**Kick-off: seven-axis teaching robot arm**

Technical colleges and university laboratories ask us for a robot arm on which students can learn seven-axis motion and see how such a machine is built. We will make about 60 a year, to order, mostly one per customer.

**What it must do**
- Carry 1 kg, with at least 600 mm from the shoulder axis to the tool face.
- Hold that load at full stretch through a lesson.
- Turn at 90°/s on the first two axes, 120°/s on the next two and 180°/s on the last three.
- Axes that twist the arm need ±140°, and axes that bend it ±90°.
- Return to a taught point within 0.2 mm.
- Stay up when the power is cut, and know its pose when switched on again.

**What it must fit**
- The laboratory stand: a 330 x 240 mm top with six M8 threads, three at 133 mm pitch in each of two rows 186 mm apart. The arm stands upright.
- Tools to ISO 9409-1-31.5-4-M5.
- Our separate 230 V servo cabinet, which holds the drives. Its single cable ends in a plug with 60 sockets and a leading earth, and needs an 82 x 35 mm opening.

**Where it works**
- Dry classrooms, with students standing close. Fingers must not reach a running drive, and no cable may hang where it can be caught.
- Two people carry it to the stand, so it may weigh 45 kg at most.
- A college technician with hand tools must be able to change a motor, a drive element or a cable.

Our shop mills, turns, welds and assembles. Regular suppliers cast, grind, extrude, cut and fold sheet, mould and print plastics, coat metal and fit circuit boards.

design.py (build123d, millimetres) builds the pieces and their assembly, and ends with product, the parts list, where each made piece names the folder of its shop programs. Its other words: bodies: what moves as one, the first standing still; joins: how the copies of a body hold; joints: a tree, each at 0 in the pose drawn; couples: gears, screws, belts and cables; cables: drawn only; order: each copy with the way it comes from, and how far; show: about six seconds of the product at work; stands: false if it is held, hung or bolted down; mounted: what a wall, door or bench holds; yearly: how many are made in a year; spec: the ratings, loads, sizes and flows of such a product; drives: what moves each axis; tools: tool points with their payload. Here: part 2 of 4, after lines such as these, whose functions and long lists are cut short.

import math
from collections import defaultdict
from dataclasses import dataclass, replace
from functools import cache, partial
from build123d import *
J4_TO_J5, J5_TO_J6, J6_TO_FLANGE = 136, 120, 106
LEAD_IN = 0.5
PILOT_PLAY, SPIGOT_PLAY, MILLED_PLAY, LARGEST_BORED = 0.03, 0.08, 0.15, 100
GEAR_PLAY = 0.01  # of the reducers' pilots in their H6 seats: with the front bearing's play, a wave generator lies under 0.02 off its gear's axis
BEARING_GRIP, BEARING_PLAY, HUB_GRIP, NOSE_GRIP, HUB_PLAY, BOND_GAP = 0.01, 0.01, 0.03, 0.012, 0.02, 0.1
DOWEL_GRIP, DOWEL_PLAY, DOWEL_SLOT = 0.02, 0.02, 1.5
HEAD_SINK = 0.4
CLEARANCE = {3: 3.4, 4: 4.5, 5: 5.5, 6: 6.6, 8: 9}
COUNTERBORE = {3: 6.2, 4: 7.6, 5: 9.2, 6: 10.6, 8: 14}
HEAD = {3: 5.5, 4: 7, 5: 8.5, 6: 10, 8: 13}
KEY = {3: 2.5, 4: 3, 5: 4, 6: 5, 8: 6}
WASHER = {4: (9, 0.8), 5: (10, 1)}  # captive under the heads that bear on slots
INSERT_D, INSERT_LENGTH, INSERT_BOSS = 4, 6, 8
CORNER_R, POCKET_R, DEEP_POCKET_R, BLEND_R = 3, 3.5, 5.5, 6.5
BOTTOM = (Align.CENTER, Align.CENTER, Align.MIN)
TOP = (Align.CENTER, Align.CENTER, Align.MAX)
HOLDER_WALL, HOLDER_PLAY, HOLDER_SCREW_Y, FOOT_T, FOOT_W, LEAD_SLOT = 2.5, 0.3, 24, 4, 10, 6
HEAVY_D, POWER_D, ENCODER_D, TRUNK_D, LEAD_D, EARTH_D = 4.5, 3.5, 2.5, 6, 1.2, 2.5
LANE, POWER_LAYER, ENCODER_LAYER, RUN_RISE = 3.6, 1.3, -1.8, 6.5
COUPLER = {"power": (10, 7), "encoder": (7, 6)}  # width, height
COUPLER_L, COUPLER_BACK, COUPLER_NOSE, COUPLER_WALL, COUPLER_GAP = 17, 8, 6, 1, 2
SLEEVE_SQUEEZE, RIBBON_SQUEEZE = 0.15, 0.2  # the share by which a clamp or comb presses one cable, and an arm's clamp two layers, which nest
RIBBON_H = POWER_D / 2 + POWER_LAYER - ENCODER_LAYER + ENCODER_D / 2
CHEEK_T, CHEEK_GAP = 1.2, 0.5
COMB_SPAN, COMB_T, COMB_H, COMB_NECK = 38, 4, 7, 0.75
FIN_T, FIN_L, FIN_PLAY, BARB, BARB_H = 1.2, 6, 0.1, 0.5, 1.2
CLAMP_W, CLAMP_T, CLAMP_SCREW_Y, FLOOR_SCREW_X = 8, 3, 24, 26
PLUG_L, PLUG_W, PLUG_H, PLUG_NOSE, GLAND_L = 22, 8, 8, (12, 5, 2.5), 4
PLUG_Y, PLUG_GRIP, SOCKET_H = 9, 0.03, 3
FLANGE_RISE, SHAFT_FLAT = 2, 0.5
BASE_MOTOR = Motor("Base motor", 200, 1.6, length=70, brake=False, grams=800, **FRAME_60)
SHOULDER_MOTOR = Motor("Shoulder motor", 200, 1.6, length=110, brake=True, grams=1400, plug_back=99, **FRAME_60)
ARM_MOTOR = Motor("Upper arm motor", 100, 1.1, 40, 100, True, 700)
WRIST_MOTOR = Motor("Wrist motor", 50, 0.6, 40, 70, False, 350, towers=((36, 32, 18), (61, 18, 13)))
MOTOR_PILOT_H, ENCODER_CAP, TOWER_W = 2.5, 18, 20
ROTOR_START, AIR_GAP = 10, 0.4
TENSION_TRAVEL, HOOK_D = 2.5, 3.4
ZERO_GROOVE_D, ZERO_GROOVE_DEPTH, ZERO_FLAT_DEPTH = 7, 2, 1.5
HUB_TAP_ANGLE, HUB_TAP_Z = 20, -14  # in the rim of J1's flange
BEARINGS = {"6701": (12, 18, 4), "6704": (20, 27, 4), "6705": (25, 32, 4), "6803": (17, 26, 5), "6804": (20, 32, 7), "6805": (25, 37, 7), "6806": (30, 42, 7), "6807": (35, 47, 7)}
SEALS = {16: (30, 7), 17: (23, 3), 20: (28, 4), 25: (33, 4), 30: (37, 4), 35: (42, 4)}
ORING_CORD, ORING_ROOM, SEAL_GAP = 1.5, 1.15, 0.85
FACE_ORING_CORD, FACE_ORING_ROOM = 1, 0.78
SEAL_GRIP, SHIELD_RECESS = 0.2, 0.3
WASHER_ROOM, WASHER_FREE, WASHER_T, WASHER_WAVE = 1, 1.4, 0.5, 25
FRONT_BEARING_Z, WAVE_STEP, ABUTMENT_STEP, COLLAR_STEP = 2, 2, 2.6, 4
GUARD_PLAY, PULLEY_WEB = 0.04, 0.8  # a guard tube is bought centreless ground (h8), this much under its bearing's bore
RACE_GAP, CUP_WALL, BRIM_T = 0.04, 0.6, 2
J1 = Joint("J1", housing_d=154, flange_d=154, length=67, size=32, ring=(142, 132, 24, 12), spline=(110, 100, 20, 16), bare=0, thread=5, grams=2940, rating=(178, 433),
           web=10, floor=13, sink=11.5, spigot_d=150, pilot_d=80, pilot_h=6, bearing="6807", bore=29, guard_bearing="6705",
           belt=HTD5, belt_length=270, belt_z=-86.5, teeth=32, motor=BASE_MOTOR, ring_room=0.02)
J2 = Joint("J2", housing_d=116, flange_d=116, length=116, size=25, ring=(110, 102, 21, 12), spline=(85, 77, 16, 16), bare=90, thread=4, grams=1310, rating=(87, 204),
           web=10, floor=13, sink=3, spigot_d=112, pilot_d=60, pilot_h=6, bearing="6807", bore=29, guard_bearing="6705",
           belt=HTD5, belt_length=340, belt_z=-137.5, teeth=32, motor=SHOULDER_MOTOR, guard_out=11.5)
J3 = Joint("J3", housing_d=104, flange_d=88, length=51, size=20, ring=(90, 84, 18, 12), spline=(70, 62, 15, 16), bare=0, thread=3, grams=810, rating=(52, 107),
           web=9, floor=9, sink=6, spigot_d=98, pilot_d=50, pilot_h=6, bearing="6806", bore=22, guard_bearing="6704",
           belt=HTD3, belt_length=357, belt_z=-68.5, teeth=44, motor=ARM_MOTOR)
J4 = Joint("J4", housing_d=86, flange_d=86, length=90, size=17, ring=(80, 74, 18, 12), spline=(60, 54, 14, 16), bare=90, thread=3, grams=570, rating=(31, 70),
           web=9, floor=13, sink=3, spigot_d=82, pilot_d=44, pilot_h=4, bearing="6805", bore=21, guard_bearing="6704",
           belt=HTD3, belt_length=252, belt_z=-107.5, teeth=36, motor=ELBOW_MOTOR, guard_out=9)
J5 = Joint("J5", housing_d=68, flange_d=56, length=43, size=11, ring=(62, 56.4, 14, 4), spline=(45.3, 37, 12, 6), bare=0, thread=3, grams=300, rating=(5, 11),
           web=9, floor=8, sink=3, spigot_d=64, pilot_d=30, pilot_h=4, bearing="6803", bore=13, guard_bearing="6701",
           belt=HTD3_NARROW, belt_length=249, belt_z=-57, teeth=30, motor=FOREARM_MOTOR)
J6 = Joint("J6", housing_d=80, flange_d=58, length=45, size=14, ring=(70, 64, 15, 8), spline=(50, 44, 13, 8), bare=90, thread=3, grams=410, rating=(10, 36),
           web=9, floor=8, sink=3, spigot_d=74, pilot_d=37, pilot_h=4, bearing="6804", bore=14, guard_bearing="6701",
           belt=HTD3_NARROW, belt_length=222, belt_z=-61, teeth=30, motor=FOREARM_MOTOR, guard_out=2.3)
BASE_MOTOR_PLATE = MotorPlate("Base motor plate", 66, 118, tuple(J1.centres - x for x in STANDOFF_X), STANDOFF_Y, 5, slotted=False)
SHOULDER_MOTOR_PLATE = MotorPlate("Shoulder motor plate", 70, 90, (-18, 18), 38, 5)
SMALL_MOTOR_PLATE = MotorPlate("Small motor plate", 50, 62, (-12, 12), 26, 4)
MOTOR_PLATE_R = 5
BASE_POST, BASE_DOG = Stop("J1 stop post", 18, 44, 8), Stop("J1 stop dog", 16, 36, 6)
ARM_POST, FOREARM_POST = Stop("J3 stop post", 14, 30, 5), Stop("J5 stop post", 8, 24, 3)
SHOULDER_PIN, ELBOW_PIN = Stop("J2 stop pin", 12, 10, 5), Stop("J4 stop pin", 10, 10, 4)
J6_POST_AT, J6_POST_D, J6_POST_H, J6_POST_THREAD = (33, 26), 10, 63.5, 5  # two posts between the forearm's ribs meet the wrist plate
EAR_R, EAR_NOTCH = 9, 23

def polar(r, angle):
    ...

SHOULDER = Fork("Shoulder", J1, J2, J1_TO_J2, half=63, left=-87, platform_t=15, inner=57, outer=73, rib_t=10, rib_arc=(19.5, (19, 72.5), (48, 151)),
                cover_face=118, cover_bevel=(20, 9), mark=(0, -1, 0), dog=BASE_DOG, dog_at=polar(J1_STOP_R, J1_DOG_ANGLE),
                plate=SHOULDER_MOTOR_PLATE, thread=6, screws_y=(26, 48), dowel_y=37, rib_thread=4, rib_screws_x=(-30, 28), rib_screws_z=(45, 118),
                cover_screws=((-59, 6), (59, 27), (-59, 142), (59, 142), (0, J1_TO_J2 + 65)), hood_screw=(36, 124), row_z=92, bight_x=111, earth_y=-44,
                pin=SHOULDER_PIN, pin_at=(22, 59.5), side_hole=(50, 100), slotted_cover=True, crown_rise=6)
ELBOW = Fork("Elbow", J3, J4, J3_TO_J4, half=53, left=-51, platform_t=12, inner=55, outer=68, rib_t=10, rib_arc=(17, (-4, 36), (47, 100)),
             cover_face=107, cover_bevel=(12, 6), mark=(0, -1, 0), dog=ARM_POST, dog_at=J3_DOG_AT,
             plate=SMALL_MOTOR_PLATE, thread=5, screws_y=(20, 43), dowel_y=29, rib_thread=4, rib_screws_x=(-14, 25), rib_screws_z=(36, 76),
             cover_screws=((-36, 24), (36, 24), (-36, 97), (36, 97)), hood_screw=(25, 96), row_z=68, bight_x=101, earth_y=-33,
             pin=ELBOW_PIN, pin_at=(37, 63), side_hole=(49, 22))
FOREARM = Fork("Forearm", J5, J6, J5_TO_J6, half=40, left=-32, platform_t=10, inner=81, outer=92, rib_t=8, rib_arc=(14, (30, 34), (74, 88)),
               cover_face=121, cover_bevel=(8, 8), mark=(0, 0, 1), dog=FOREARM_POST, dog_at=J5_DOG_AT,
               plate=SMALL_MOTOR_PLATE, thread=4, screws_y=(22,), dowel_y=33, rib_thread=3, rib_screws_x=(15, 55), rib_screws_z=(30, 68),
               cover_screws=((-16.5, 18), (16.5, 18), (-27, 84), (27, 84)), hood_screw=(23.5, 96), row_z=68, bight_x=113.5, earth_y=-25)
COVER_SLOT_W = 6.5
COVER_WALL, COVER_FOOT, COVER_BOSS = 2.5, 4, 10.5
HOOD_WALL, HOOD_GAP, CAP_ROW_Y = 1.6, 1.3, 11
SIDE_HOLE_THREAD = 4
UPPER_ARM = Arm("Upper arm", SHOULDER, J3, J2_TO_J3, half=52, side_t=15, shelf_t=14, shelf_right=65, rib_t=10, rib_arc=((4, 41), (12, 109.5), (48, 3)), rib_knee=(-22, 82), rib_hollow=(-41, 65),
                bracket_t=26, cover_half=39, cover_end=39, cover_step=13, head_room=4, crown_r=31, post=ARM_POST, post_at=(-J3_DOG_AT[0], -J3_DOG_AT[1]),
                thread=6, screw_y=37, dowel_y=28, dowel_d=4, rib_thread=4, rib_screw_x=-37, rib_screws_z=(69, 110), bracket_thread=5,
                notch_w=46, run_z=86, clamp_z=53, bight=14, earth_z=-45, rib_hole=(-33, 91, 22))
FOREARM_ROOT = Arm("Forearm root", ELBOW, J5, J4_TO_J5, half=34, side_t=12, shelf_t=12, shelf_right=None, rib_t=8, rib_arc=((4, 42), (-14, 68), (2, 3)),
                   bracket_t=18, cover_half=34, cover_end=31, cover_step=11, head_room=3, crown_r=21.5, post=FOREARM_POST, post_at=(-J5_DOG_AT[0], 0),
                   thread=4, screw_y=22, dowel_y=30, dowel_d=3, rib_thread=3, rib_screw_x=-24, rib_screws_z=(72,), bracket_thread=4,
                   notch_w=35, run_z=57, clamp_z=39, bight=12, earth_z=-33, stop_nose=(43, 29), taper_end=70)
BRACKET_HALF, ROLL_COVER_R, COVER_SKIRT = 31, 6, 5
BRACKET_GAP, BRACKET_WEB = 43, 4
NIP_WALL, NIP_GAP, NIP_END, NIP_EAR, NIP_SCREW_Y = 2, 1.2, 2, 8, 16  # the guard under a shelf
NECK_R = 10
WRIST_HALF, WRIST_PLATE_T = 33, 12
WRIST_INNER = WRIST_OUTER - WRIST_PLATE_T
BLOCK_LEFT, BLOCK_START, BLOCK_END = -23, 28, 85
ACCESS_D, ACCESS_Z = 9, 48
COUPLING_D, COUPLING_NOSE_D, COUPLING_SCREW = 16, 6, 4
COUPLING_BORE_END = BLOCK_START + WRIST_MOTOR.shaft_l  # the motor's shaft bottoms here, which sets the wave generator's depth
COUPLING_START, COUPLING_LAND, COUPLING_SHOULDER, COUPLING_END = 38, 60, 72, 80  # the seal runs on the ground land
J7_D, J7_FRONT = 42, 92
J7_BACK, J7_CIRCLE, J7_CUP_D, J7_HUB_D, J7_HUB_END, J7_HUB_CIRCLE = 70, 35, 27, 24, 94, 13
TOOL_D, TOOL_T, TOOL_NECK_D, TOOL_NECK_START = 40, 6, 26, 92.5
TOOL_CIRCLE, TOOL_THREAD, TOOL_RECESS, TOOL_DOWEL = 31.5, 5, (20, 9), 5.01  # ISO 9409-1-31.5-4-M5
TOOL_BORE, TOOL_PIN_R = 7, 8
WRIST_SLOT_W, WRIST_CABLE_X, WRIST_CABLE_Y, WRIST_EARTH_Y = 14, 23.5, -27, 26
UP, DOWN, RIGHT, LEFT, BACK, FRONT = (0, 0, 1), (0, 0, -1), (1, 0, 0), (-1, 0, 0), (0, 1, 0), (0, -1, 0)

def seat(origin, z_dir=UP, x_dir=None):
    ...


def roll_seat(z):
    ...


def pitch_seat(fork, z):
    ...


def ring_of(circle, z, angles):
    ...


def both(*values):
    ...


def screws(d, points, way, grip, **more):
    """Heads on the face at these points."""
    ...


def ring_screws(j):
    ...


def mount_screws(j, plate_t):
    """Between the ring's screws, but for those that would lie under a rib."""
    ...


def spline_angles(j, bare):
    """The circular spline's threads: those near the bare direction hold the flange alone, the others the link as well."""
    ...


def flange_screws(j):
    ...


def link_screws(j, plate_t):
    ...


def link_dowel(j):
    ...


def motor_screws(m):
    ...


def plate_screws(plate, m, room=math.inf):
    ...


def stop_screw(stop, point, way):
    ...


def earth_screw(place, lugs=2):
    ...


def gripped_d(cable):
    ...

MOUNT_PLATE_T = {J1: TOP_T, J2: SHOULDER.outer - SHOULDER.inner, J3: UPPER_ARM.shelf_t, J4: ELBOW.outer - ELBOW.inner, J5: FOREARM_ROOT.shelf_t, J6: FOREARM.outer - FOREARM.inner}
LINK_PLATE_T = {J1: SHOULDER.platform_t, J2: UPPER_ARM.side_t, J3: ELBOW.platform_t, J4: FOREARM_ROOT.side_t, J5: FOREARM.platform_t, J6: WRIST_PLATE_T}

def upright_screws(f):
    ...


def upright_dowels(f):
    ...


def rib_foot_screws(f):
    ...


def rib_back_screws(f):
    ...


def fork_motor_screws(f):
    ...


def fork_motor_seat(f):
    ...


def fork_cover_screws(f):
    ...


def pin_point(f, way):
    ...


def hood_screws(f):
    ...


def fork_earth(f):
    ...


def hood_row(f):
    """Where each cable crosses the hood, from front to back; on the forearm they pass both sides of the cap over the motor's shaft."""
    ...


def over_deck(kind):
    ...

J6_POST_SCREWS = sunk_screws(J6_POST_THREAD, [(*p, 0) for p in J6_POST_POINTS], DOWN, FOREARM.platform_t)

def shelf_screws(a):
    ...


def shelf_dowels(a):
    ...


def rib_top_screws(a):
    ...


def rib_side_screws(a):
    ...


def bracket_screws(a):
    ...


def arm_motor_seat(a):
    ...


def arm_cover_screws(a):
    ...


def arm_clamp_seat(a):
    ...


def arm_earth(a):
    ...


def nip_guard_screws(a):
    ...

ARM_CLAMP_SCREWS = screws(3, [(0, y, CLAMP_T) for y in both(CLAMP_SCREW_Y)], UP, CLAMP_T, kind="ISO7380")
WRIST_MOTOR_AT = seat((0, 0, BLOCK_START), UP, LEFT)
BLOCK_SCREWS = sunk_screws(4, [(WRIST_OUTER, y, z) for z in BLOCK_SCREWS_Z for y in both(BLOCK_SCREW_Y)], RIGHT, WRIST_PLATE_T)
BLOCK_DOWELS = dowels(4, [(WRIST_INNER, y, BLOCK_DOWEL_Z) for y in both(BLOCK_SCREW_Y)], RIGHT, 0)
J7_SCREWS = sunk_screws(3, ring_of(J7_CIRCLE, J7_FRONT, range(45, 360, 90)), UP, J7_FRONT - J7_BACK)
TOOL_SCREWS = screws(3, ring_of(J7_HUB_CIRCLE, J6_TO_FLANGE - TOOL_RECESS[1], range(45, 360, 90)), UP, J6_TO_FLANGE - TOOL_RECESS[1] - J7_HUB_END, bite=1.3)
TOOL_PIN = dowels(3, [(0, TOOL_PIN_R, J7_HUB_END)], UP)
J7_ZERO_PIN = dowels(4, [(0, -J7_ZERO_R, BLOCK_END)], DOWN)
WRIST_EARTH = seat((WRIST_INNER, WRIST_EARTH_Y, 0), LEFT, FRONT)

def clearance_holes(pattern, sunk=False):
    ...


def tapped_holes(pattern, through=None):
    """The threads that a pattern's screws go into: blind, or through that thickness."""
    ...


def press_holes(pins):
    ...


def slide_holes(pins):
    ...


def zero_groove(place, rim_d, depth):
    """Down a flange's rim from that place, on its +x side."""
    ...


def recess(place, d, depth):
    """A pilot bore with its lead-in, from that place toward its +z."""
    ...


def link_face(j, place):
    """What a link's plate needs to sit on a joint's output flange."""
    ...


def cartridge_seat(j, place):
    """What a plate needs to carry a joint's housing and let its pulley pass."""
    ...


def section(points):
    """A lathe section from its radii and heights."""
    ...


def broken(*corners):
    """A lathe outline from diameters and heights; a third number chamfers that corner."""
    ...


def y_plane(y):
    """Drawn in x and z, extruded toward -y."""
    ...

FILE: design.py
# ================================================================ joint cartridges
def housing_outline(j):
    spigot, shoulder = j.spigot_d - j.spigot_play, j.sink + 0.5 - j.length
    oring_d = j.oring_bore + 2 * ORING_CORD
    boss = [(j.boss_d, j.housing_end, LEAD_IN), (j.boss_d, -j.length)] if j.housing_end < -j.length - 0.1 else []
    hollow = [(oring_d - 8, j.ring_seat - ORING_ROOM), (oring_d - 8, j.rear_top)] if j.is_drum else []
    return broken(
        (j.seal_d, j.housing_end, LEAD_IN), *boss, (spigot, -j.length, LEAD_IN), (spigot, shoulder), (j.housing_d, shoulder, LEAD_IN), (j.housing_d, j.housing_top, LEAD_IN),
        (j.ring[0] + j.ring_room, j.housing_top, LEAD_IN), (j.ring[0] + j.ring_room, j.ring_seat), (oring_d, j.ring_seat), (oring_d, j.ring_seat - ORING_ROOM), *hollow,
        (j.seat_d, j.rear_top, LEAD_IN), (j.seat_d, j.rear_seat), (j.seal_d, j.rear_seat))


def housing(j):
    with BuildPart() as part:
        revolve(section(housing_outline(j)), Axis.Z)
        through = None if j.is_drum else j.floor
        tapped_holes(ring_screws(j), through)
        tapped_holes(mount_screws(j, MOUNT_PLATE_T[j]), through)
        with Locations((j.housing_d / 2 - ZERO_FLAT_DEPTH, 0, j.housing_top)):
            Box(2 * ZERO_FLAT_DEPTH, j.housing_d, j.size / 2, align=(Align.MIN, Align.CENTER, Align.MAX), mode=Mode.SUBTRACT)
    return part.part


def flange_outline(j):
    pilot, guard_seat, floor = j.pilot_d - PILOT_PLAY - j.fit_room, j.guard_d + BOND_GAP, WASHER_ROOM - FRONT_BEARING_Z
    oring_d, oring_z, bearing_seat = j.face_oring_bore + 2 * FACE_ORING_CORD, FACE_ORING_ROOM - j.web, j.bearing_d + BEARING_PLAY
    return broken(
        (guard_seat, j.pilot_h, LEAD_IN), (pilot, j.pilot_h, LEAD_IN), (pilot, 0), (j.flange_d, 0, LEAD_IN), (j.flange_d, -j.flange_t, LEAD_IN),
        (j.spline[0], -j.flange_t, LEAD_IN), (j.spline[0], -j.web), (oring_d, -j.web), (oring_d, oring_z), (bearing_seat, oring_z, LEAD_IN),
        (bearing_seat, floor), (guard_seat, floor, LEAD_IN))


def output_flange(j):
    with BuildPart() as part:
        revolve(section(flange_outline(j)), Axis.Z)
        clearance_holes(flange_screws(j), sunk=True)
        clearance_holes(link_screws(j, LINK_PLATE_T[j]))
        press_holes(link_dowel(j))
        zero_groove(Location(), j.flange_d, j.flange_t)
        if j is J1:
            tapped_holes(screws(SIDE_HOLE_THREAD, [(j.flange_d / 2, 0, HUB_TAP_Z)], RIGHT, 0).at(Rotation(0, 0, HUB_TAP_ANGLE)))
    return part.part


def shaft_outline(j):
    journal, wave, collar, hub = j.shaft_d + BEARING_GRIP, j.shaft_d + WAVE_STEP + HUB_GRIP, j.shaft_d + COLLAR_STEP, j.pulley_bore - HUB_PLAY
    return broken(
        (j.bore, -FRONT_BEARING_Z), (journal, -FRONT_BEARING_Z, LEAD_IN), (journal, j.front_seat), (wave, j.front_seat, 0.3), (wave, j.wave_seat),
        (collar, j.wave_seat), (collar, j.rear_top + 1), (j.shaft_d + ABUTMENT_STEP, j.rear_top + 1), (j.shaft_d + ABUTMENT_STEP, j.rear_top),
        (journal, j.rear_top), (journal, j.hub_top, 0.3), (hub, j.hub_top), (hub, j.shaft_end, LEAD_IN), (j.bore, j.shaft_end))


def input_shaft(j):
    with BuildPart() as part:
        revolve(section(shaft_outline(j)), Axis.Z)
        with Locations((0, 0, j.hub_top)):
            with PolarLocations(j.pulley_bore / 2 - SHAFT_FLAT, 2, angular_range=180):
                Box(2, j.pulley_bore, j.hub_top - j.shaft_end, align=(Align.MIN, Align.CENTER, Align.MAX), mode=Mode.SUBTRACT)
    return part.part


def guard_tube(j):
    """Keeps the cables off the fast shaft. It is held at both ends: bonded flush in the flange, and carried by the pulley's bearing."""
    with BuildPart() as part:
        with BuildSketch():
            Circle((j.guard_d - GUARD_PLAY) / 2)
            Circle(j.guard_d / 2 - j.guard_wall, mode=Mode.SUBTRACT)
        extrude(amount=j.guard_length)
    return part.part


def motor_plate(plate, m):
    with BuildPart() as part:
        with BuildSketch():
            RectangleRounded(plate.length, plate.width, MOTOR_PLATE_R)
            with Locations(*[(x, y) for x in plate.slots_x for y in both(plate.slots_y)]):
                if plate.slotted:
                    SlotCenterToCenter(2 * TENSION_TRAVEL, CLEARANCE[plate.thread], mode=Mode.SUBTRACT)
                else:
                    Circle(CLEARANCE[plate.thread] / 2, mode=Mode.SUBTRACT)
            with Locations(*[(x, 0) for x in both((m.pilot + plate.length) / 4)]):
                Circle(HOOK_D / 2, mode=Mode.SUBTRACT)
        extrude(amount=m.plate_t)
        recess(Location(), m.pilot, m.plate_t)
        tapped_holes(motor_screws(m), through=m.plate_t)
    return part.part


def stop_outline(stop):
    seat_z = stop.height - stop.thread - HEAD_SINK
    return broken((CLEARANCE[stop.thread], 0), (stop.d, 0, LEAD_IN), (stop.d, stop.height, LEAD_IN), (COUNTERBORE[stop.thread], stop.height),
                  (COUNTERBORE[stop.thread], seat_z), (CLEARANCE[stop.thread], seat_z))


def stop_sleeve(stop):
    with BuildPart() as part:
        revolve(section(stop_outline(stop)), Axis.Z)
    return part.part


@cache
def make_j6_stop_post():
    with BuildPart() as part:
        Cylinder(J6_POST_D / 2, J6_POST_H, align=BOTTOM)
        tapped_holes(replace(J6_POST_SCREWS, spots=[seat((0, 0, -J6_POST_SCREWS.grip), DOWN)]))
    return part.part


# ================================================================ shoulder, elbow and forearm
def has_ear(f):
    return f.dog_at[0] > f.outer


def platform(f):
    with BuildPart() as part:
        with BuildSketch() as plan:
            with Locations((f.left, 0)):
                Rectangle(f.outer - f.left, 2 * f.half, align=(Align.MIN, Align.CENTER))
            if has_ear(f):
                with Locations(f.dog_at):
                    Circle(EAR_R)
                fillet(plan.vertices().filter_by(lambda v: abs((Vector(v) - Vector(f.dog_at)).length - EAR_R) < 0.01 and v.X < f.outer + 0.01), BLEND_R)
            Circle(f.roll.guard_d / 2 + 2, mode=Mode.SUBTRACT)
        extrude(amount=f.platform_t)
        link_face(f.roll, roll_seat(0))
        clearance_holes(upright_screws(f), sunk=True)
        clearance_holes(rib_foot_screws(f), sunk=True)
        slide_holes(upright_dowels(f))
        tapped_holes(stop_screw(f.dog, (*f.dog_at, 0), DOWN), through=f.platform_t)
        tapped_holes(earth_screw(fork_earth(f)), through=f.platform_t)
        if f is FOREARM:
            clearance_holes(J6_POST_SCREWS, sunk=True)
        if f.slotted_cover:
            tapped_holes(fork_cover_screws(f))
    return part.part


def upright(f):
    thickness, m = f.outer - f.inner, f.pitch.motor
    notch_w, notch_h = (7 - f.pitch.number) * LANE + 14, min(2 * RUN_RISE, math.floor(f.motor_z - f.pocket_l / 2 - 2 - f.platform_t))
    with BuildPart() as part:
        with BuildSketch(Plane.YZ.offset(f.inner)):
            with Locations((0, f.platform_t)):
                Rectangle(2 * f.half, f.crown_z - f.platform_t, align=(Align.CENTER, Align.MIN))
            with Locations((0, f.crown_z)):
                Circle(f.half)
            with Locations((0, f.platform_t)):
                RectangleRounded(notch_w, 2 * notch_h, POCKET_R, mode=Mode.SUBTRACT)
            with Locations((0, f.motor_z - SOCKET_H / 2)):
                RectangleRounded(m.frame + 2, m.frame + SOCKET_H + 2 * TENSION_TRAVEL + 1, POCKET_R, mode=Mode.SUBTRACT)
        extrude(amount=thickness)
        with BuildSketch(Plane(fork_motor_seat(f))):
            RectangleRounded(f.pocket_l, f.plate.width + 0.4, POCKET_R)
        extrude(amount=m.plate_t, mode=Mode.SUBTRACT)
        cartridge_seat(f.pitch, pitch_seat(f, f.height))
        tapped_holes(fork_motor_screws(f).at(fork_motor_seat(f)), through=thickness - m.plate_t)
        tapped_holes(upright_screws(f))
        press_holes(upright_dowels(f))
        clearance_holes(rib_back_screws(f), sunk=True)
        tapped_holes(hood_screws(f), through=thickness)
        if f.slotted_cover:
            tapped_holes(fork_cover_screws(f))
        else:
            clearance_holes(fork_cover_screws(f), sunk=True)
    return part.part


def fork_rib(f):
    """The front rib; the back one is the same."""
    toe, way, top = f.rib_arc
    with BuildPart() as part:
        with BuildSketch(y_plane(f.rib_t - f.half)):
            with BuildLine():
                Polyline((f.left, toe), (f.left, f.platform_t), (f.inner, f.platform_t), (f.inner, top[1]), top)
                ThreePointArc(top, way, (f.left, toe))
            make_face()
        extrude(amount=f.rib_t)
        tapped_holes(rib_foot_screws(f))
        tapped_holes(rib_back_screws(f))
        if f.pin:
            tapped_holes(stop_screw(f.pin, pin_point(f, FRONT), FRONT), through=f.rib_t)
            tapped_holes(screws(SIDE_HOLE_THREAD, [(f.side_hole[0], -f.half, f.side_hole[1])], FRONT, 0), through=f.rib_t)
    return part.part


def cover_body(f, wall):
    """A pitch cover's outside, or with a wall the room in it."""
    half, face, (along, across) = f.half - wall, f.cover_face - wall, f.cover_bevel
    slope = math.atan2(across, along)
    side_end = f.cover_face - along - wall * math.tan(slope / 2)
    face_half = half - (face - side_end) * math.tan(slope)
    with BuildPart() as part:
        with BuildSketch(Plane.XY.offset(f.crown_z)) as crown:
            Polygon((f.outer, 0), (face, 0), (face, face_half), (side_end, half), (f.outer, half), align=None)
        revolve(crown.sketch, Axis((0, 0, f.crown_z), RIGHT), 180)
        extrude(part.faces().filter_by(Plane.XY), amount=f.crown_z - wall, dir=DOWN)
    return part.part


def pitch_cover(f):
    outside = cover_body(f, 0)
    room = cover_body(f, COVER_WALL)
    depth = f.cover_face - f.outer
    with BuildPart() as part:
        add(outside)
        add(room, mode=Mode.SUBTRACT)
        spots = [seat((f.outer, y, z), RIGHT, UP if z > f.height else (0, math.copysign(1, y), 0)) for y, z in f.cover_screws]
        if f.slotted_cover:
            with BuildPart():
                with BuildSketch(*[Plane(spot) for spot in spots]):
                    SlotCenterPoint((5, 0), (0, 0), COVER_SLOT_W + 4)
                extrude(amount=depth)
                add(outside, mode=Mode.INTERSECT)
            with BuildSketch(*[Plane(spot).offset(COVER_FOOT) for spot in spots]):
                SlotCenterPoint((5, 0), (0, 0), COVER_SLOT_W)
            extrude(amount=depth, mode=Mode.SUBTRACT)
            clearance_holes(fork_cover_screws(f))
        else:
            with Locations(*spots):
                Cylinder(INSERT_BOSS / 2, depth - 1, align=BOTTOM)
                Cylinder(INSERT_D / 2, INSERT_LENGTH + 3, align=BOTTOM, mode=Mode.SUBTRACT)
        if has_ear(f):
            with Locations((f.outer, f.half, 0)):
                Box(f.dog_at[0] + EAR_R + 1 - f.outer, EAR_NOTCH, f.platform_t + 0.5, align=(Align.MIN, Align.MAX, Align.MIN), mode=Mode.SUBTRACT)
    return part.part


def belt_room(f, wall):
    """The outline of a belt drive with room to run and to be tensioned, in y and z."""
    large, small = (p.rim_r + FLANGE_RISE + HOOD_GAP + wall for p in (joint_pulley(f.pitch), motor_pulley(f.pitch)))
    low = f.motor_z - TENSION_TRAVEL
    lean = -math.degrees(math.asin((large - small) / (f.height - low)))
    (y0, z0), (y1, z1) = polar(large, lean), polar(small, lean)
    with BuildSketch() as outline:
        with BuildLine():
            ThreePointArc((y0, f.height + z0), (0, f.height + large), (-y0, f.height + z0))
            Line((-y0, f.height + z0), (-y1, low + z1))
            ThreePointArc((-y1, low + z1), (0, low - small), (y1, low + z1))
            Line((y1, low + z1), (y0, f.height + z0))
        make_face()
    return outline.sketch


def belt_hood(f):
    """Parts the cables from belt, pulleys and motor shaft. The couplers clip onto its deck, and a comb on each side of them grips every cable's sleeve."""
    row, m, foot = hood_row(f), f.pitch.motor, Plane.YZ.offset(f.outer)
    half = max(abs(y) + (COUPLER[kind][0] / 2 + FIN_PLAY + FIN_T if axis else EARTH_D) for (axis, kind), y in row.items())
    skirt, room = foot * belt_room(f, HOOD_WALL), foot * belt_room(f, 0)
    cap_top = f.motor_x + m.shaft_l + HOOD_GAP
    with BuildPart() as part:
        extrude(skirt, amount=f.deck - f.outer, dir=RIGHT)
        with BuildSketch(Plane.YZ.offset(f.deck_under)):
            with Locations((0, f.row_z)):
                Rectangle(2 * half, COMB_SPAN + COMB_T)
            with Locations((0, f.hood_screw[1])):
                Rectangle(2 * f.hood_screw[0], COVER_BOSS - 2)
        extrude(amount=HOOD_WALL)
        with BuildSketch(foot):
            with Locations(*[(y, f.hood_screw[1]) for y in both(f.hood_screw[0])]):
                Circle(COVER_BOSS / 2)
            with Locations((0, f.hood_screw[1])):
                Rectangle(2 * f.hood_screw[0], 2 * HOOD_WALL)
        extrude(amount=f.deck - f.outer)
        with BuildSketch(*[Plane.XY.offset(f.row_z + z) for z in both(COMB_SPAN / 2)]):
            with Locations((f.deck, 0)):
                Rectangle(COMB_H, 2 * half, align=(Align.MIN, Align.CENTER))
            for cable, y in row.items():
                with Locations((f.deck + over_deck(cable[1]), y)):
                    Circle(gripped_d(cable) / 2, mode=Mode.SUBTRACT)
                    Rectangle(COMB_H, COMB_NECK * gripped_d(cable), align=(Align.MIN, Align.CENTER), mode=Mode.SUBTRACT)
        extrude(amount=COMB_T / 2, both=True)
        for kind, (width, height) in COUPLER.items():  # the two kinds' clips are staggered, so that each has room to spring
            face, top, back = width / 2 + FIN_PLAY, height + FIN_PLAY, width / 2 + FIN_PLAY + FIN_T
            start = f.row_z - (COUPLER_L - COUPLER_BACK) / 2 + (2 if kind == "power" else COUPLER_L - FIN_L - 1)
            with BuildSketch(Plane.XY.offset(start)):
                with Locations(*[(f.deck, y) for cable, y in row.items() if cable[1] == kind]):
                    for side in (-1, 1):
                        clip = [(0, face), (top, face), (top, face - BARB), (top + BARB_H, face + 0.2), (top + BARB_H, back), (0, back)]
                        Polygon(*[(x, side * y) for x, y in clip[::side]], align=None)
            extrude(amount=FIN_L)
        for wall, mode in ((HOOD_WALL, Mode.ADD), (0, Mode.SUBTRACT)) if cap_top > f.deck_under else ():
            with BuildSketch(Plane.YZ.offset(f.deck_under)):
                with Locations((0, f.motor_z)):
                    SlotCenterToCenter(2 * TENSION_TRAVEL, m.shaft_d + 2 * (HOOD_GAP + wall), rotation=90)
            extrude(amount=cap_top + wall - f.deck_under, mode=mode)
        extrude(room, amount=f.deck_under - f.outer, dir=RIGHT, mode=Mode.SUBTRACT)
        with Locations(fork_motor_seat(f) * Location((0, 0, m.plate_t))):  # clear of the motor's plate and its screws' tips
            Box(f.pocket_l, f.plate.width, HOOD_GAP, align=BOTTOM, mode=Mode.SUBTRACT)
        with Locations(seat((f.deck_under, 0, f.height), RIGHT)):
            Cylinder(f.pitch.guard_d / 2 + 1, HOOD_WALL, align=BOTTOM, mode=Mode.SUBTRACT)
        with Locations(*hood_screws(f).spots):
            Cylinder(COVER_SLOT_W / 2, f.deck - f.outer, align=BOTTOM, mode=Mode.SUBTRACT)
        clearance_holes(hood_screws(f))
    return part.part


# ================================================================ upper arm and forearm root
def side_plate(a):
    round_r, slot_w = a.pitch.flange_d / 2, a.pitch.guard_d + 1
    with BuildPart() as part:
        with BuildSketch(Plane.YZ.offset(a.outer)) as outline:
            Circle(round_r)
            Rectangle(2 * a.half, a.shelf_under, align=(Align.CENTER, Align.MIN))
            if a.taper_end:
                y, z = polar(round_r, math.degrees(math.atan2(a.taper_end, a.half) - math.acos(round_r / math.hypot(a.taper_end, a.half))))
                Polygon((y, z), (a.half, a.taper_end), (-a.half, a.taper_end), (-y, z), align=None)
            else:
                fillet(outline.vertices().filter_by(lambda v: abs(abs(v.X) - a.half) < 0.01 and v.Y < round_r), NECK_R)
            SlotCenterPoint((0, (a.run_z - slot_w / 2 + 7) / 2), (0, 0), slot_w, mode=Mode.SUBTRACT)
            with Locations((0, a.shelf_under)):
                RectangleRounded(a.notch_w, 2 * (a.shelf_under - a.reach - a.roll.pulley_end + 1), POCKET_R, mode=Mode.SUBTRACT)
        extrude(amount=a.side_t)
        link_face(a.pitch, pitch_seat(a.fork, 0))
        tapped_holes(shelf_screws(a))
        press_holes(shelf_dowels(a))
        clearance_holes(rib_side_screws(a), sunk=True)
        clearance_holes(bracket_screws(a), sunk=True)
        tapped_holes(ARM_CLAMP_SCREWS.at(arm_clamp_seat(a)))
        tapped_holes(earth_screw(arm_earth(a)), through=a.side_t)
        tapped_holes(nip_guard_screws(a), through=a.side_t)
    return part.part


def shelf(a):
    with BuildPart() as part:
        with BuildSketch(Plane.XY.offset(a.shelf_under)) as plan:
            with Locations((a.outer, 0)):
                Rectangle((a.shelf_right or 0) - a.outer, 2 * a.half, align=(Align.MIN, Align.CENTER))
            if not a.shelf_right:
                Circle(a.half)
            if a.stop_nose:
                Rectangle(*a.stop_nose, align=(Align.MIN, Align.CENTER))
                fillet(plan.vertices().filter_by(lambda v: 1 < v.X < a.half), POCKET_R)
        extrude(amount=a.shelf_t)
        cartridge_seat(a.roll, roll_seat(a.reach))
        clearance_holes(shelf_screws(a), sunk=True)
        clearance_holes(rib_top_screws(a), sunk=True)
        slide_holes(shelf_dowels(a))
        tapped_holes(stop_screw(a.post, (*a.post_at, a.shelf_top), UP), through=a.shelf_t)
    return part.part


def arm_rib(a):
    """The front rib; the back one is the same."""
    (toe_w, toe_z), way, (tip_x, tip_h) = a.rib_arc
    toe, tip = (a.inner + toe_w, toe_z), (tip_x, a.shelf_under - tip_h)
    with BuildPart() as part:
        with BuildSketch(y_plane(a.rib_t - a.half)):
            with BuildLine():
                Polyline(toe, (a.inner, toe_z), (a.inner, a.shelf_under), (tip_x, a.shelf_under), tip)
                ThreePointArc(tip, way, a.rib_knee or toe)
                if a.rib_knee:
                    ThreePointArc(a.rib_knee, a.rib_hollow, toe)
            make_face()
            if a.rib_hole:
                with Locations(a.rib_hole[:2]):
                    Circle(a.rib_hole[2] / 2, mode=Mode.SUBTRACT)
        extrude(amount=a.rib_t)
        tapped_holes(rib_top_screws(a))
        tapped_holes(rib_side_screws(a))
    return part.part


def motor_bracket(a):
    """A frame round the motor; its web shuts the belt in from below."""
    gap_end = a.motor_x - a.roll.motor.frame / 2 - TENSION_TRAVEL
    with BuildPart() as part:
        with BuildSketch(Plane.XY.offset(a.motor_z - a.bracket_t)) as plan:
            with Locations((a.bracket_end, 0)):
                Rectangle(a.outer - a.bracket_end, 2 * BRACKET_HALF, align=(Align.MIN, Align.CENTER))
            fillet(plan.vertices().group_by(Axis.X)[0], CORNER_R)
            with Locations((gap_end, 0)):
                RectangleRounded(2 * (a.motor_x - gap_end) + SOCKET_H + 1, BRACKET_GAP, DEEP_POCKET_R, align=(Align.MIN, Align.CENTER), mode=Mode.SUBTRACT)
        extrude(amount=a.bracket_t)
        with Locations((a.motor_x, 0, a.motor_z - BRACKET_WEB)):
            Box(a.outer - a.motor_x, BRACKET_GAP, a.bracket_t, align=(Align.MIN, Align.CENTER, Align.MAX), mode=Mode.SUBTRACT)
        tapped_holes(bracket_screws(a))
        tapped_holes(plate_screws(SMALL_MOTOR_PLATE, a.roll.motor).at(arm_motor_seat(a)))
        tapped_holes(arm_cover_screws(a))
    return part.part


def nip_guard(a):
    """A trough under the shelf that keeps fingers from where the belt runs onto the joint's pulley."""
    j, floor = a.roll, a.guard_floor
    room = 2 * math.ceil(joint_pulley(j).rim_r + FLANGE_RISE + NIP_GAP - 0.2)
    with BuildPart() as part:
        with BuildSketch(Plane.XY.offset(floor - NIP_WALL)):
            with Locations((a.inner, 0)):
                Rectangle(NIP_END - a.inner, room + 2 * NIP_WALL, align=(Align.MIN, Align.CENTER))
            Circle(j.guard_d / 2 + NIP_GAP, mode=Mode.SUBTRACT)
        extrude(amount=a.shelf_under - HOLDER_PLAY - floor + NIP_WALL)
        with BuildSketch(Plane.YZ.offset(a.inner)):
            with Locations(*[(y, floor) for y in both(NIP_SCREW_Y)]):
                Rectangle(NIP_EAR, NIP_EAR + NIP_WALL, align=(Align.CENTER, Align.MAX))
        extrude(amount=FOOT_T)
        with Locations((0, 0, floor)):
            Box(-2 * a.inner, room, a.shelf_under - floor, align=BOTTOM, mode=Mode.SUBTRACT)
        clearance_holes(nip_guard_screws(a))
    return part.part


def arm_clamp(a):
    """A bar across the side plate's slot; its tongue presses the cables onto the pitch joint's flange, and two cheeks keep them from spreading."""
    ribbon_w = (7 - a.roll.number) * LANE
    with BuildPart() as part:
        with BuildSketch():
            SlotCenterToCenter(2 * CLAMP_SCREW_Y, CLAMP_W, rotation=90)
        extrude(amount=CLAMP_T)
        Box(CLAMP_W - 2, a.pitch.guard_d, a.side_t - RIBBON_H * (1 - RIBBON_SQUEEZE), align=TOP)
        fillet(part.edges().group_by(Axis.Z)[0].filter_by(Axis.Y), 2)
        with Locations(*[(0, y) for y in both((ribbon_w + CHEEK_T) / 2)]):
            Box(CLAMP_W - 2, CHEEK_T, a.side_t - CHEEK_GAP, align=TOP)
        clearance_holes(ARM_CLAMP_SCREWS)
    return part.part


def roll_cover_body(a, wall):
    """A roll cover's outside, or with a wall the room in it; its open end lies against the side plate."""
    bottom, deck = a.motor_z - COVER_SKIRT + wall, a.cover_top - a.cover_step - wall
    end, crown = a.motor_x - a.cover_end + wall, a.crown_r - wall
    with BuildPart() as part:
        with BuildSketch(Plane.XY.offset(bottom)) as plan:
            with Locations((end, 0)):
                Rectangle(a.outer - end, 2 * (a.cover_half - wall), align=(Align.MIN, Align.CENTER))
            fillet(plan.vertices().group_by(Axis.X)[0], ROLL_COVER_R - wall)
        extrude(amount=deck - bottom)
        with BuildSketch(Plane.XY.offset(deck)):
            with Locations((a.motor_x, 0)):
                Circle(crown)
                Rectangle(a.outer - a.motor_x, 2 * crown, align=(Align.MIN, Align.CENTER))
        extrude(amount=a.cover_step)
    return part.part


def roll_cover(a):
    outside = roll_cover_body(a, 0)
    room = roll_cover_body(a, COVER_WALL)
    with BuildPart() as part:
        add(outside)
        add(room, mode=Mode.SUBTRACT)
        with BuildSketch(Plane.XY.offset(a.motor_z - COVER_SKIRT)):
            with Locations((a.outer, 0)):
                RectangleRounded(2 * (a.outer - a.bracket_end + 0.3), 2 * BRACKET_HALF + 0.6, CORNER_R)
        extrude(amount=COVER_SKIRT, mode=Mode.SUBTRACT)
        fixing = arm_cover_screws(a)
        with BuildPart():
            with Locations(*[spot * Location((0, 0, -fixing.grip)) for spot in fixing.spots]):
                Cylinder(COVER_BOSS / 2, a.cover_top - a.motor_z, align=BOTTOM)
            add(outside, mode=Mode.INTERSECT)
        with Locations(*fixing.spots):
            Cylinder(COVER_SLOT_W / 2, a.cover_top - a.motor_z, align=BOTTOM, mode=Mode.SUBTRACT)
        clearance_holes(fixing)
    return part.part


# ================================================================ wrist
@cache
def make_wrist_plate():
    with BuildPart() as part:
        with BuildSketch(Plane.YZ.offset(WRIST_INNER)):
            Circle(WRIST_HALF)
            Rectangle(2 * WRIST_HALF, BLOCK_END, align=(Align.CENTER, Align.MIN))
            SlotCenterPoint((-4, 0), (0, 0), WRIST_SLOT_W, mode=Mode.SUBTRACT)
        extrude(amount=WRIST_PLATE_T)
        link_face(J6, pitch_seat(FOREARM, 0))
        clearance_holes(BLOCK_SCREWS, sunk=True)
        slide_holes(BLOCK_DOWELS)
        tapped_holes(earth_screw(WRIST_EARTH, 1), through=WRIST_PLATE_T)
    return part.part

@cache
def make_wrist_block():
    with BuildPart() as part:
        with BuildSketch(Plane.XY.offset(BLOCK_START)):
            with Locations((BLOCK_LEFT, 0)):
                Rectangle(WRIST_INNER - BLOCK_LEFT, 2 * WRIST_HALF, align=(Align.MIN, Align.CENTER))
        extrude(amount=BLOCK_END - BLOCK_START)
        recess(seat((0, 0, BLOCK_START)), WRIST_MOTOR.pilot, J7_BACK - BLOCK_START)
        recess(seat((0, 0, BLOCK_END), DOWN), J7_D, BLOCK_END - J7_BACK)
        with Locations(seat((0, 0, ACCESS_Z), BACK)):
            Cylinder(ACCESS_D / 2, WRIST_HALF, align=BOTTOM, mode=Mode.SUBTRACT)
        tapped_holes(motor_screws(WRIST_MOTOR).at(WRIST_MOTOR_AT))
        tapped_holes(J7_SCREWS)
        tapped_holes(BLOCK_SCREWS)
        press_holes(BLOCK_DOWELS)
        slide_holes(J7_ZERO_PIN)
    return part.part


def coupling_outline():
    nose, bore = COUPLING_NOSE_D + NOSE_GRIP, WRIST_MOTOR.shaft_d + HUB_PLAY
    return broken((0, COUPLING_END), (nose, COUPLING_END, LEAD_IN), (nose, COUPLING_SHOULDER), (COUPLING_D, COUPLING_SHOULDER, LEAD_IN), (COUPLING_D, COUPLING_START, LEAD_IN),
                  (bore, COUPLING_START, LEAD_IN), (bore, COUPLING_BORE_END), (0, COUPLING_BORE_END))


@cache
def make_j7_coupling():
    with BuildPart() as part:
        revolve(section(coupling_outline()), Axis.Z)
        with Locations(seat((0, 0, ACCESS_Z), BACK)):
            Cylinder(COUPLING_SCREW / 2, COUPLING_D, align=BOTTOM, mode=Mode.SUBTRACT)
    return part.part


def tool_flange_outline():
    back, floor = J6_TO_FLANGE - TOOL_T, J6_TO_FLANGE - TOOL_RECESS[1]
    return broken((TOOL_BORE, floor), (TOOL_RECESS[0], floor), (TOOL_RECESS[0], J6_TO_FLANGE, LEAD_IN), (TOOL_D, J6_TO_FLANGE, LEAD_IN), (TOOL_D, back, LEAD_IN), (TOOL_NECK_D, back),
                  (TOOL_NECK_D, TOOL_NECK_START), (J7_HUB_D, TOOL_NECK_START, 0.3), (J7_HUB_D, J7_HUB_END), (TOOL_BORE, J7_HUB_END))


@cache
def make_tool_flange():
    with BuildPart() as part:
        revolve(section(tool_flange_outline()), Axis.Z)
        clearance_holes(TOOL_SCREWS)
        with Locations((0, 0, J6_TO_FLANGE)):
            with PolarLocations(TOOL_CIRCLE / 2, 4, start_angle=45):
                Cylinder(TOOL_THREAD / 2, TOOL_T, align=TOP, mode=Mode.SUBTRACT)
            with Locations((0, TOOL_CIRCLE / 2)):
                Cylinder(TOOL_DOWEL / 2, TOOL_T, align=TOP, mode=Mode.SUBTRACT)
        with Locations(*TOOL_PIN.spots):
            Cylinder((TOOL_PIN.d + DOWEL_PLAY) / 2, TOOL_PIN.proud, align=BOTTOM, mode=Mode.SUBTRACT)
        zero_groove(roll_seat(J6_TO_FLANGE), TOOL_D, TOOL_T)
    return part.part


# ================================================================ the pieces of each family
@cache
def make_j1_housing():
    return housing(J1)


@cache
def make_j1_output_flange():
    return output_flange(J1)


@cache
def make_j1_input_shaft():
    return input_shaft(J1)


@cache
def make_j1_guard_tube():
    return guard_tube(J1)


@cache
def make_j2_housing():
    return housing(J2)


@cache
def make_j2_output_flange():
    return output_flange(J2)


@cache
def make_j2_input_shaft():
    return input_shaft(J2)


@cache
def make_j2_guard_tube():
    return guard_tube(J2)


@cache
def make_j3_housing():
    return housing(J3)


@cache
def make_j3_output_flange():
    return output_flange(J3)


@cache
def make_j3_input_shaft():
    return input_shaft(J3)


@cache
def make_j3_guard_tube():
    return guard_tube(J3)


@cache
def make_j4_housing():
    return housing(J4)


@cache
def make_j4_output_flange():
    return output_flange(J4)


@cache
def make_j4_input_shaft():
    return input_shaft(J4)


@cache
def make_j4_guard_tube():
    return guard_tube(J4)


@cache
def make_j5_housing():
    return housing(J5)


@cache
def make_j5_output_flange():
    return output_flange(J5)


@cache
def make_j5_input_shaft():
    return input_shaft(J5)


@cache
def make_j5_guard_tube():
    return guard_tube(J5)


@cache
def make_j6_housing():
    return housing(J6)


@cache
def make_j6_output_flange():
    return output_flange(J6)


@cache
def make_j6_input_shaft():
    return input_shaft(J6)


@cache
def make_j6_guard_tube():
    return guard_tube(J6)


@cache
def make_shoulder_platform():
    return platform(SHOULDER)


@cache
def make_shoulder_upright():
    return upright(SHOULDER)


@cache
def make_shoulder_rib():
    return fork_rib(SHOULDER)


@cache
def make_shoulder_cover():
    return pitch_cover(SHOULDER)


@cache
def make_elbow_platform():
    return platform(ELBOW)


@cache
def make_elbow_upright():
    return upright(ELBOW)


@cache
def make_elbow_rib():
    return fork_rib(ELBOW)


@cache
def make_elbow_cover():
    return pitch_cover(ELBOW)


@cache
def make_forearm_platform():
    return platform(FOREARM)


@cache
def make_forearm_upright():
    return upright(FOREARM)


@cache
def make_forearm_rib():
    return fork_rib(FOREARM)


@cache
def make_forearm_cover():
    return pitch_cover(FOREARM)


@cache
def make_upper_arm_side_plate():
    return side_plate(UPPER_ARM)


@cache
def make_upper_arm_shelf():
    return shelf(UPPER_ARM)


@cache
def make_upper_arm_rib():
    return arm_rib(UPPER_ARM)


@cache
def make_upper_arm_motor_bracket():
    return motor_bracket(UPPER_ARM)


@cache
def make_upper_arm_cover():
    return roll_cover(UPPER_ARM)


@cache
def make_upper_arm_belt_guard():
    return nip_guard(UPPER_ARM)


@cache
def make_forearm_root_side_plate():
    return side_plate(FOREARM_ROOT)


@cache
def make_forearm_root_shelf():
    return shelf(FOREARM_ROOT)


@cache
def make_forearm_root_rib():
    return arm_rib(FOREARM_ROOT)


@cache
def make_forearm_root_motor_bracket():
    return motor_bracket(FOREARM_ROOT)


@cache
def make_forearm_root_cover():
    return roll_cover(FOREARM_ROOT)


@cache
def make_forearm_root_belt_guard():
    return nip_guard(FOREARM_ROOT)


@cache
def make_shoulder_belt_hood():
    return belt_hood(SHOULDER)


@cache
def make_elbow_belt_hood():
    return belt_hood(ELBOW)


@cache
def make_forearm_belt_hood():
    return belt_hood(FOREARM)


@cache
def make_upper_arm_cable_clamp():
    return arm_clamp(UPPER_ARM)


@cache
def make_forearm_root_cable_clamp():
    return arm_clamp(FOREARM_ROOT)


@cache
def make_base_motor_plate():
    return motor_plate(BASE_MOTOR_PLATE, BASE_MOTOR)


@cache
def make_shoulder_motor_plate():
    return motor_plate(SHOULDER_MOTOR_PLATE, SHOULDER_MOTOR)


@cache
def make_small_motor_plate():
    return motor_plate(SMALL_MOTOR_PLATE, ARM_MOTOR)


@cache
def make_j1_stop_post():
    return stop_sleeve(BASE_POST)


@cache
def make_j1_stop_dog():
    return stop_sleeve(BASE_DOG)


@cache
def make_j2_stop_pin():
    return stop_sleeve(SHOULDER_PIN)


@cache
def make_j3_stop_post():
    return stop_sleeve(ARM_POST)


@cache
def make_j4_stop_pin():
    return stop_sleeve(ELBOW_PIN)


@cache
def make_j5_stop_post():
    return stop_sleeve(FOREARM_POST)


# ================================================================ bought parts
def turned(*corners):
    with BuildPart() as part:
        revolve(section(broken(*corners)), Axis.Z)
    return part.part


def hex_socket(z, key, depth):
    with BuildSketch(Plane.XY.offset(z)) as socket:
        RegularPolygon(key / 2, 6, major_radius=False)
    extrude(socket.sketch, amount=-depth, mode=Mode.SUBTRACT)


@cache
def make_cap_screw(d, length):
    with BuildPart() as screw:
        revolve(section(broken((0, d), (HEAD[d], d, d / 10), (HEAD[d], 0), (d, 0), (d, -length, d / 10), (0, -length))), Axis.Z)
        hex_socket(d, KEY[d], 0.55 * d)
    return screw.part


@cache
def make_washer_screw(d, length):
    outside, t = WASHER[d]
    with BuildPart() as screw:
        revolve(section(broken((0, t + d), (HEAD[d], t + d, d / 10), (HEAD[d], t), (outside, t), (outside, 0), (d, 0), (d, t - length, d / 10), (0, t - length))), Axis.Z)
        hex_socket(t + d, KEY[d], 0.55 * d)
    return screw.part


@cache
def make_button_screw(d, length):
    with BuildPart() as screw:
        revolve(section(broken((0, 0.55 * d), (0.8 * d, 0.55 * d), (1.7 * d, 0.22 * d), (1.9 * d, 0.08 * d), (1.9 * d, 0), (d, 0), (d, -length, d / 10), (0, -length))), Axis.Z)
        hex_socket(0.55 * d, d / 2 + 0.5, 0.35 * d)
    return screw.part


@cache
def make_set_screw(d, length):
    with BuildPart() as screw:
        revolve(section(broken((0, 0), (d, 0), (d, -length, 0.12 * d), (0, -length))), Axis.Z)
        hex_socket(0, d / 2, 0.39 * length)
    return screw.part


@cache
def make_dowel(d, length):
    return turned((0, 0), (d, 0, d / 10), (d, length, d / 10), (0, length))


@cache
def make_insert():
    return turned((3, 0), (INSERT_D, 0), (INSERT_D, -INSERT_LENGTH), (3, -INSERT_LENGTH))


def ball_track(name, gap):
    bore, outside, width = BEARINGS[name]
    split, ball = bore + 0.32 * (outside - bore) + 2 * gap, (outside - bore) / 4
    return [(split, (width - ball) / 2), (split + ball, width / 2), (split, (width + ball) / 2)]


@cache
def make_bearing_inner(name):
    bore, outside, width = BEARINGS[name]
    track = ball_track(name, 0)
    return turned((bore, 0), (track[0][0], 0), *track, (track[0][0], width), (bore, width))


@cache
def make_bearing_outer(name):
    """With the two seals, which lie back from its faces."""
    bore, outside, width = BEARINGS[name]
    track = ball_track(name, RACE_GAP)
    split, land, shield = track[0][0], bore + 0.7 * (outside - bore), width - SHIELD_RECESS
    return turned((split, SHIELD_RECESS), (land, SHIELD_RECESS), (land, 0), (outside, 0, 0.3), (outside, width, 0.3), (land, width), (land, shield), (split, shield), *track[::-1])


@cache
def make_lip_seal(shaft):
    outside, width = SEALS[shaft]
    return turned((outside + SEAL_GRIP, 0), (outside + SEAL_GRIP, width), (outside - 1.6, width), (outside - 1.6, 1), (shaft + 2.6, 1), (shaft + 1.6, width - 0.4), (shaft - SEAL_GRIP, width - 0.6), (shaft - SEAL_GRIP, width - 1), (shaft + 1.4, 0))


@cache
def make_o_ring(bore, cord):
    with BuildPart() as ring:
        Torus((bore + cord) / 2, cord / 2)
    return ring.part


def washer_sizes(name):
    bore, outside, _ = BEARINGS[name]
    return outside - 0.5, (bore + outside) / 2


@cache
def make_wave_washer(name):
    """Drawn at its free height; fitted, it presses with 50 to 180 N."""
    waves = round(math.pi * sum(washer_sizes(name)) / 2 / WASHER_WAVE + 0.1)
    rise, steps = (WASHER_FREE - WASHER_T) / 2, 8 * waves
    rims = [Edge.make_spline([(*polar(d / 2, 360 * k / steps), rise * (1 - math.cos(2 * math.pi * waves * k / steps))) for k in range(steps)], periodic=True) for d in washer_sizes(name)]
    with BuildPart() as washer:
        add(Solid.extrude(Face.make_surface_from_curves(*rims), (0, 0, WASHER_T)))
    return washer.part


def race(j, gap):
    """The vee of the crossed rollers between the two rings, from below upward."""
    d, middle = j.spline[0] - GEAR_PLAY + 2 * gap, j.ring_top - j.ring[2] / 2 + 1
    return [(d, middle - 2.5), (d + 5, middle), (d, middle + 2.5)]


@cache
def make_flexspline(j):
    """The hat with the outer ring of the output bearing."""
    inside, brim, cup = j.cup_d - 2 * CUP_WALL, j.ring_seat + BRIM_T, j.spline[0] - GEAR_PLAY + 2 * RACE_GAP
    with BuildPart() as part:
        revolve(section(broken(
            (inside, j.ring_seat), (j.ring[0] - GEAR_PLAY, j.ring_seat, LEAD_IN), (j.ring[0] - GEAR_PLAY, j.ring_top, LEAD_IN), (cup, j.ring_top), *race(j, RACE_GAP)[::-1],
            (cup, brim), (j.cup_d, brim), (j.cup_d, j.wave_top + 1), (inside, j.wave_top + 1))), Axis.Z)
        clearance_holes(ring_screws(j))
    return part.part


def spline_threads(j):
    return [(p, (p[0], p[1], p[2] - 2 * j.thread - 4)) for p in ring_of(j.spline[1], -j.web, spline_angles(j, True) + spline_angles(j, False))]


def thread_holes(d, threads):
    for start, end in threads:
        way = Vector(end) - Vector(start)
        with Locations(Plane(start, z_dir=way)):
            Cylinder(d / 2, way.length, align=BOTTOM, mode=Mode.SUBTRACT)


@cache
def make_circular_spline(j):
    """The ring gear with the inner ring of the output bearing."""
    outside, teeth, under = j.spline[0] - GEAR_PLAY, j.cup_d + 2 * RACE_GAP, j.ring_seat + BRIM_T + 1
    with BuildPart() as part:
        revolve(section(broken((teeth + 3, under), (outside, under), *race(j, 0), (outside, -j.web, LEAD_IN), (teeth, -j.web), (teeth, j.wave_seat - 1), (teeth + 3, j.wave_seat - 4))), Axis.Z)
        thread_holes(j.thread, spline_threads(j))
    return part.part


@cache
def make_wave_generator(j):
    bore, outside = j.shaft_d + WAVE_STEP, j.cup_d - 2 * CUP_WALL - 2 * RACE_GAP
    return turned((bore, j.wave_seat, 0.3), (outside, j.wave_seat, 0.3), (outside, j.wave_top, 0.3), (bore, j.wave_top))


J7_RACE_Z, J7_CUP_END = 88, 83
J7_THREADS = [(p, (p[0], p[1], p[2] - 7)) for p in ring_of(J7_HUB_CIRCLE, J7_HUB_END, range(45, 360, 90))]


@cache
def make_j7_circular_spline():
    hub, teeth, outside = J7_HUB_D + 2 * RACE_GAP, J7_CUP_D + 2 * RACE_GAP, J7_D - GEAR_PLAY
    with BuildPart() as part:
        revolve(section(broken((teeth, J7_BACK), (outside, J7_BACK, LEAD_IN), (outside, J7_FRONT, 0.3), (hub, J7_FRONT), (hub, J7_RACE_Z + 2), (hub + 4, J7_RACE_Z), (hub, J7_RACE_Z - 2),
                               (hub, J7_CUP_END + 1.5), (teeth, J7_CUP_END + 1.5))), Axis.Z)
        clearance_holes(J7_SCREWS, sunk=True)
    return part.part


@cache
def make_j7_flexspline():
    hub, inside = J7_HUB_D - PILOT_PLAY, J7_CUP_D - 2 * CUP_WALL
    with BuildPart() as part:
        revolve(section(broken((0, J7_CUP_END), (inside, J7_CUP_END), (inside, J7_BACK + 1), (J7_CUP_D, J7_BACK + 1), (J7_CUP_D, J7_CUP_END + 1), (hub, J7_CUP_END + 1),
                               (hub, J7_RACE_Z - 2), (hub + 4, J7_RACE_Z), (hub, J7_RACE_Z + 2), (hub, J7_HUB_END, 0.3), (0, J7_HUB_END))), Axis.Z)
        thread_holes(3, J7_THREADS)
        press_holes(TOOL_PIN)
    return part.part


@cache
def make_j7_wave_generator():
    outside = J7_CUP_D - 2 * CUP_WALL - 2 * RACE_GAP
    return turned((COUPLING_NOSE_D, COUPLING_SHOULDER, 0.3), (outside, COUPLING_SHOULDER, 0.3), (outside, COUPLING_END - 1, 0.3), (COUPLING_NOSE_D, COUPLING_END - 1))


def plug_seats(m):
    """Where the power plug and the encoder plug sit: z out of the socket, x the way that the cable leaves."""
    if m.towers:
        return [seat((m.frame / 2 + height, 0, -back), RIGHT, BACK) for back, length, height in m.towers]
    return [seat((m.frame / 2 + SOCKET_H, y, -m.plug_back), RIGHT, UP if m.plug_back > m.length / 2 else DOWN) for y in both(PLUG_Y)]


def plug_nose(grip=0):
    with BuildSketch() as nose:
        Rectangle(PLUG_NOSE[0] + grip, PLUG_NOSE[1] + grip)
        chamfer(nose.vertices().group_by(Axis.X)[0], 1.2)
    return nose.sketch


def rotor_outline(m, gap=0, play=0):
    """The shaft with its magnets, running on through the brake to the encoder; with gaps, the room for it."""
    shaft, rotor, tail = m.shaft_d + 2 * play, m.rotor_d + 2 * gap, ENCODER_CAP / 2 - m.length - gap
    return broken((0, tail), (shaft, tail), (shaft, -m.rotor_end - gap), (rotor, -m.rotor_end - gap), (rotor, gap - ROTOR_START), (shaft, gap - ROTOR_START), (shaft, m.shaft_l, LEAD_IN), (0, m.shaft_l))


@cache
def make_motor_case(m):
    with BuildPart() as case:
        with BuildSketch():
            RectangleRounded(m.frame, m.frame, m.frame / 9)
        extrude(amount=-m.flange_t)
        with BuildSketch(Plane.XY.offset(-m.flange_t)) as stator:
            Rectangle(m.frame, m.frame)
            chamfer(stator.vertices(), (m.frame - m.flat) / 2)
            with PolarLocations(m.bolt_circle / 2, 4, start_angle=45):
                Circle(COUNTERBORE[m.thread] / 2 + 0.6, mode=Mode.SUBTRACT)
        extrude(amount=m.flange_t - m.length)
        for z in [m.length - ENCODER_CAP] + [m.length - ENCODER_CAP - 0.6 * m.frame] * m.brake:
            with BuildSketch(Plane.XY.offset(-z)):
                Rectangle(m.frame, m.frame)
                Rectangle(m.frame - 0.8, m.frame - 0.8, mode=Mode.SUBTRACT)
            extrude(amount=0.6, mode=Mode.SUBTRACT)
        Cylinder((m.pilot - PILOT_PLAY) / 2, MOTOR_PILOT_H, align=BOTTOM)
        revolve(section(rotor_outline(m, AIR_GAP, RACE_GAP)), Axis.Z, mode=Mode.SUBTRACT)
        clearance_holes(motor_screws(m))
        sockets = [(TOWER_W, length, height + 1) for back, length, height in m.towers] or [(PLUG_L - 4, PLUG_W, SOCKET_H + 1)] * 2
        for place, size in zip(plug_seats(m), sockets):
            with Locations(place):
                Box(*size, align=TOP)
            extrude(place * plug_nose(), amount=-PLUG_NOSE[2], mode=Mode.SUBTRACT)
    return case.part


@cache
def make_motor_shaft(m):
    with BuildPart() as shaft:
        revolve(section(rotor_outline(m)), Axis.Z)
        with Locations((0, 0, MOTOR_PILOT_H + 2)):
            with PolarLocations(m.shaft_d / 2 - SHAFT_FLAT, 2, start_angle=-90, angular_range=180):
                Box(2, m.shaft_d, m.shaft_l, align=(Align.MIN, Align.CENTER, Align.MIN), mode=Mode.SUBTRACT)
    return shaft.part


@cache
def make_plug():
    """Its gland takes the cable's pull and twist off the contacts."""
    with BuildPart() as plug:
        with Locations((-GLAND_L / 2, 0, 0)):
            Box(PLUG_L - GLAND_L, PLUG_W, PLUG_H, align=BOTTOM)
        chamfer(plug.edges().group_by(Axis.Z)[-1].filter_by(Axis.X), 1)
        with Locations(seat((PLUG_L / 2, 0, PLUG_H / 2), RIGHT)):
            Cylinder(PLUG_W / 2 - 0.5, GLAND_L, align=TOP)
        extrude(plug_nose(PLUG_GRIP), amount=-PLUG_NOSE[2])
    return plug.part


def coupler_nose(kind, grip=0):
    width, height = COUPLER[kind]
    with BuildSketch(Plane.YZ) as nose:
        with Locations((0, height / 2)):
            Rectangle(width - 2 * COUPLER_WALL + grip, height - 2 * COUPLER_WALL + grip)
        chamfer(nose.vertices().group_by(Axis.Y)[0], 1)
    return nose.sketch


@cache
def make_coupler_plug(kind):
    """The shrouded pins, on the side toward the motor; the mating face is x = 0."""
    with BuildPart() as plug:
        Box(COUPLER_L, *COUPLER[kind], align=(Align.MIN, Align.CENTER, Align.MIN))
        extrude(coupler_nose(kind), amount=COUPLER_NOSE, dir=RIGHT, mode=Mode.SUBTRACT)
    return plug.part


@cache
def make_coupler_socket(kind):
    """The sockets, on the side toward the cabinet, with the thumb latch."""
    width, height = COUPLER[kind]
    with BuildPart() as socket:
        Box(COUPLER_BACK, width, height, align=(Align.MAX, Align.CENTER, Align.MIN))
        extrude(coupler_nose(kind, PLUG_GRIP), amount=COUPLER_NOSE, dir=RIGHT)
        with Locations((-COUPLER_BACK / 2, 0, height)):
            Box(COUPLER_BACK, width / 3, 1.5, align=(Align.MIN, Align.CENTER, Align.MIN))
    return socket.part
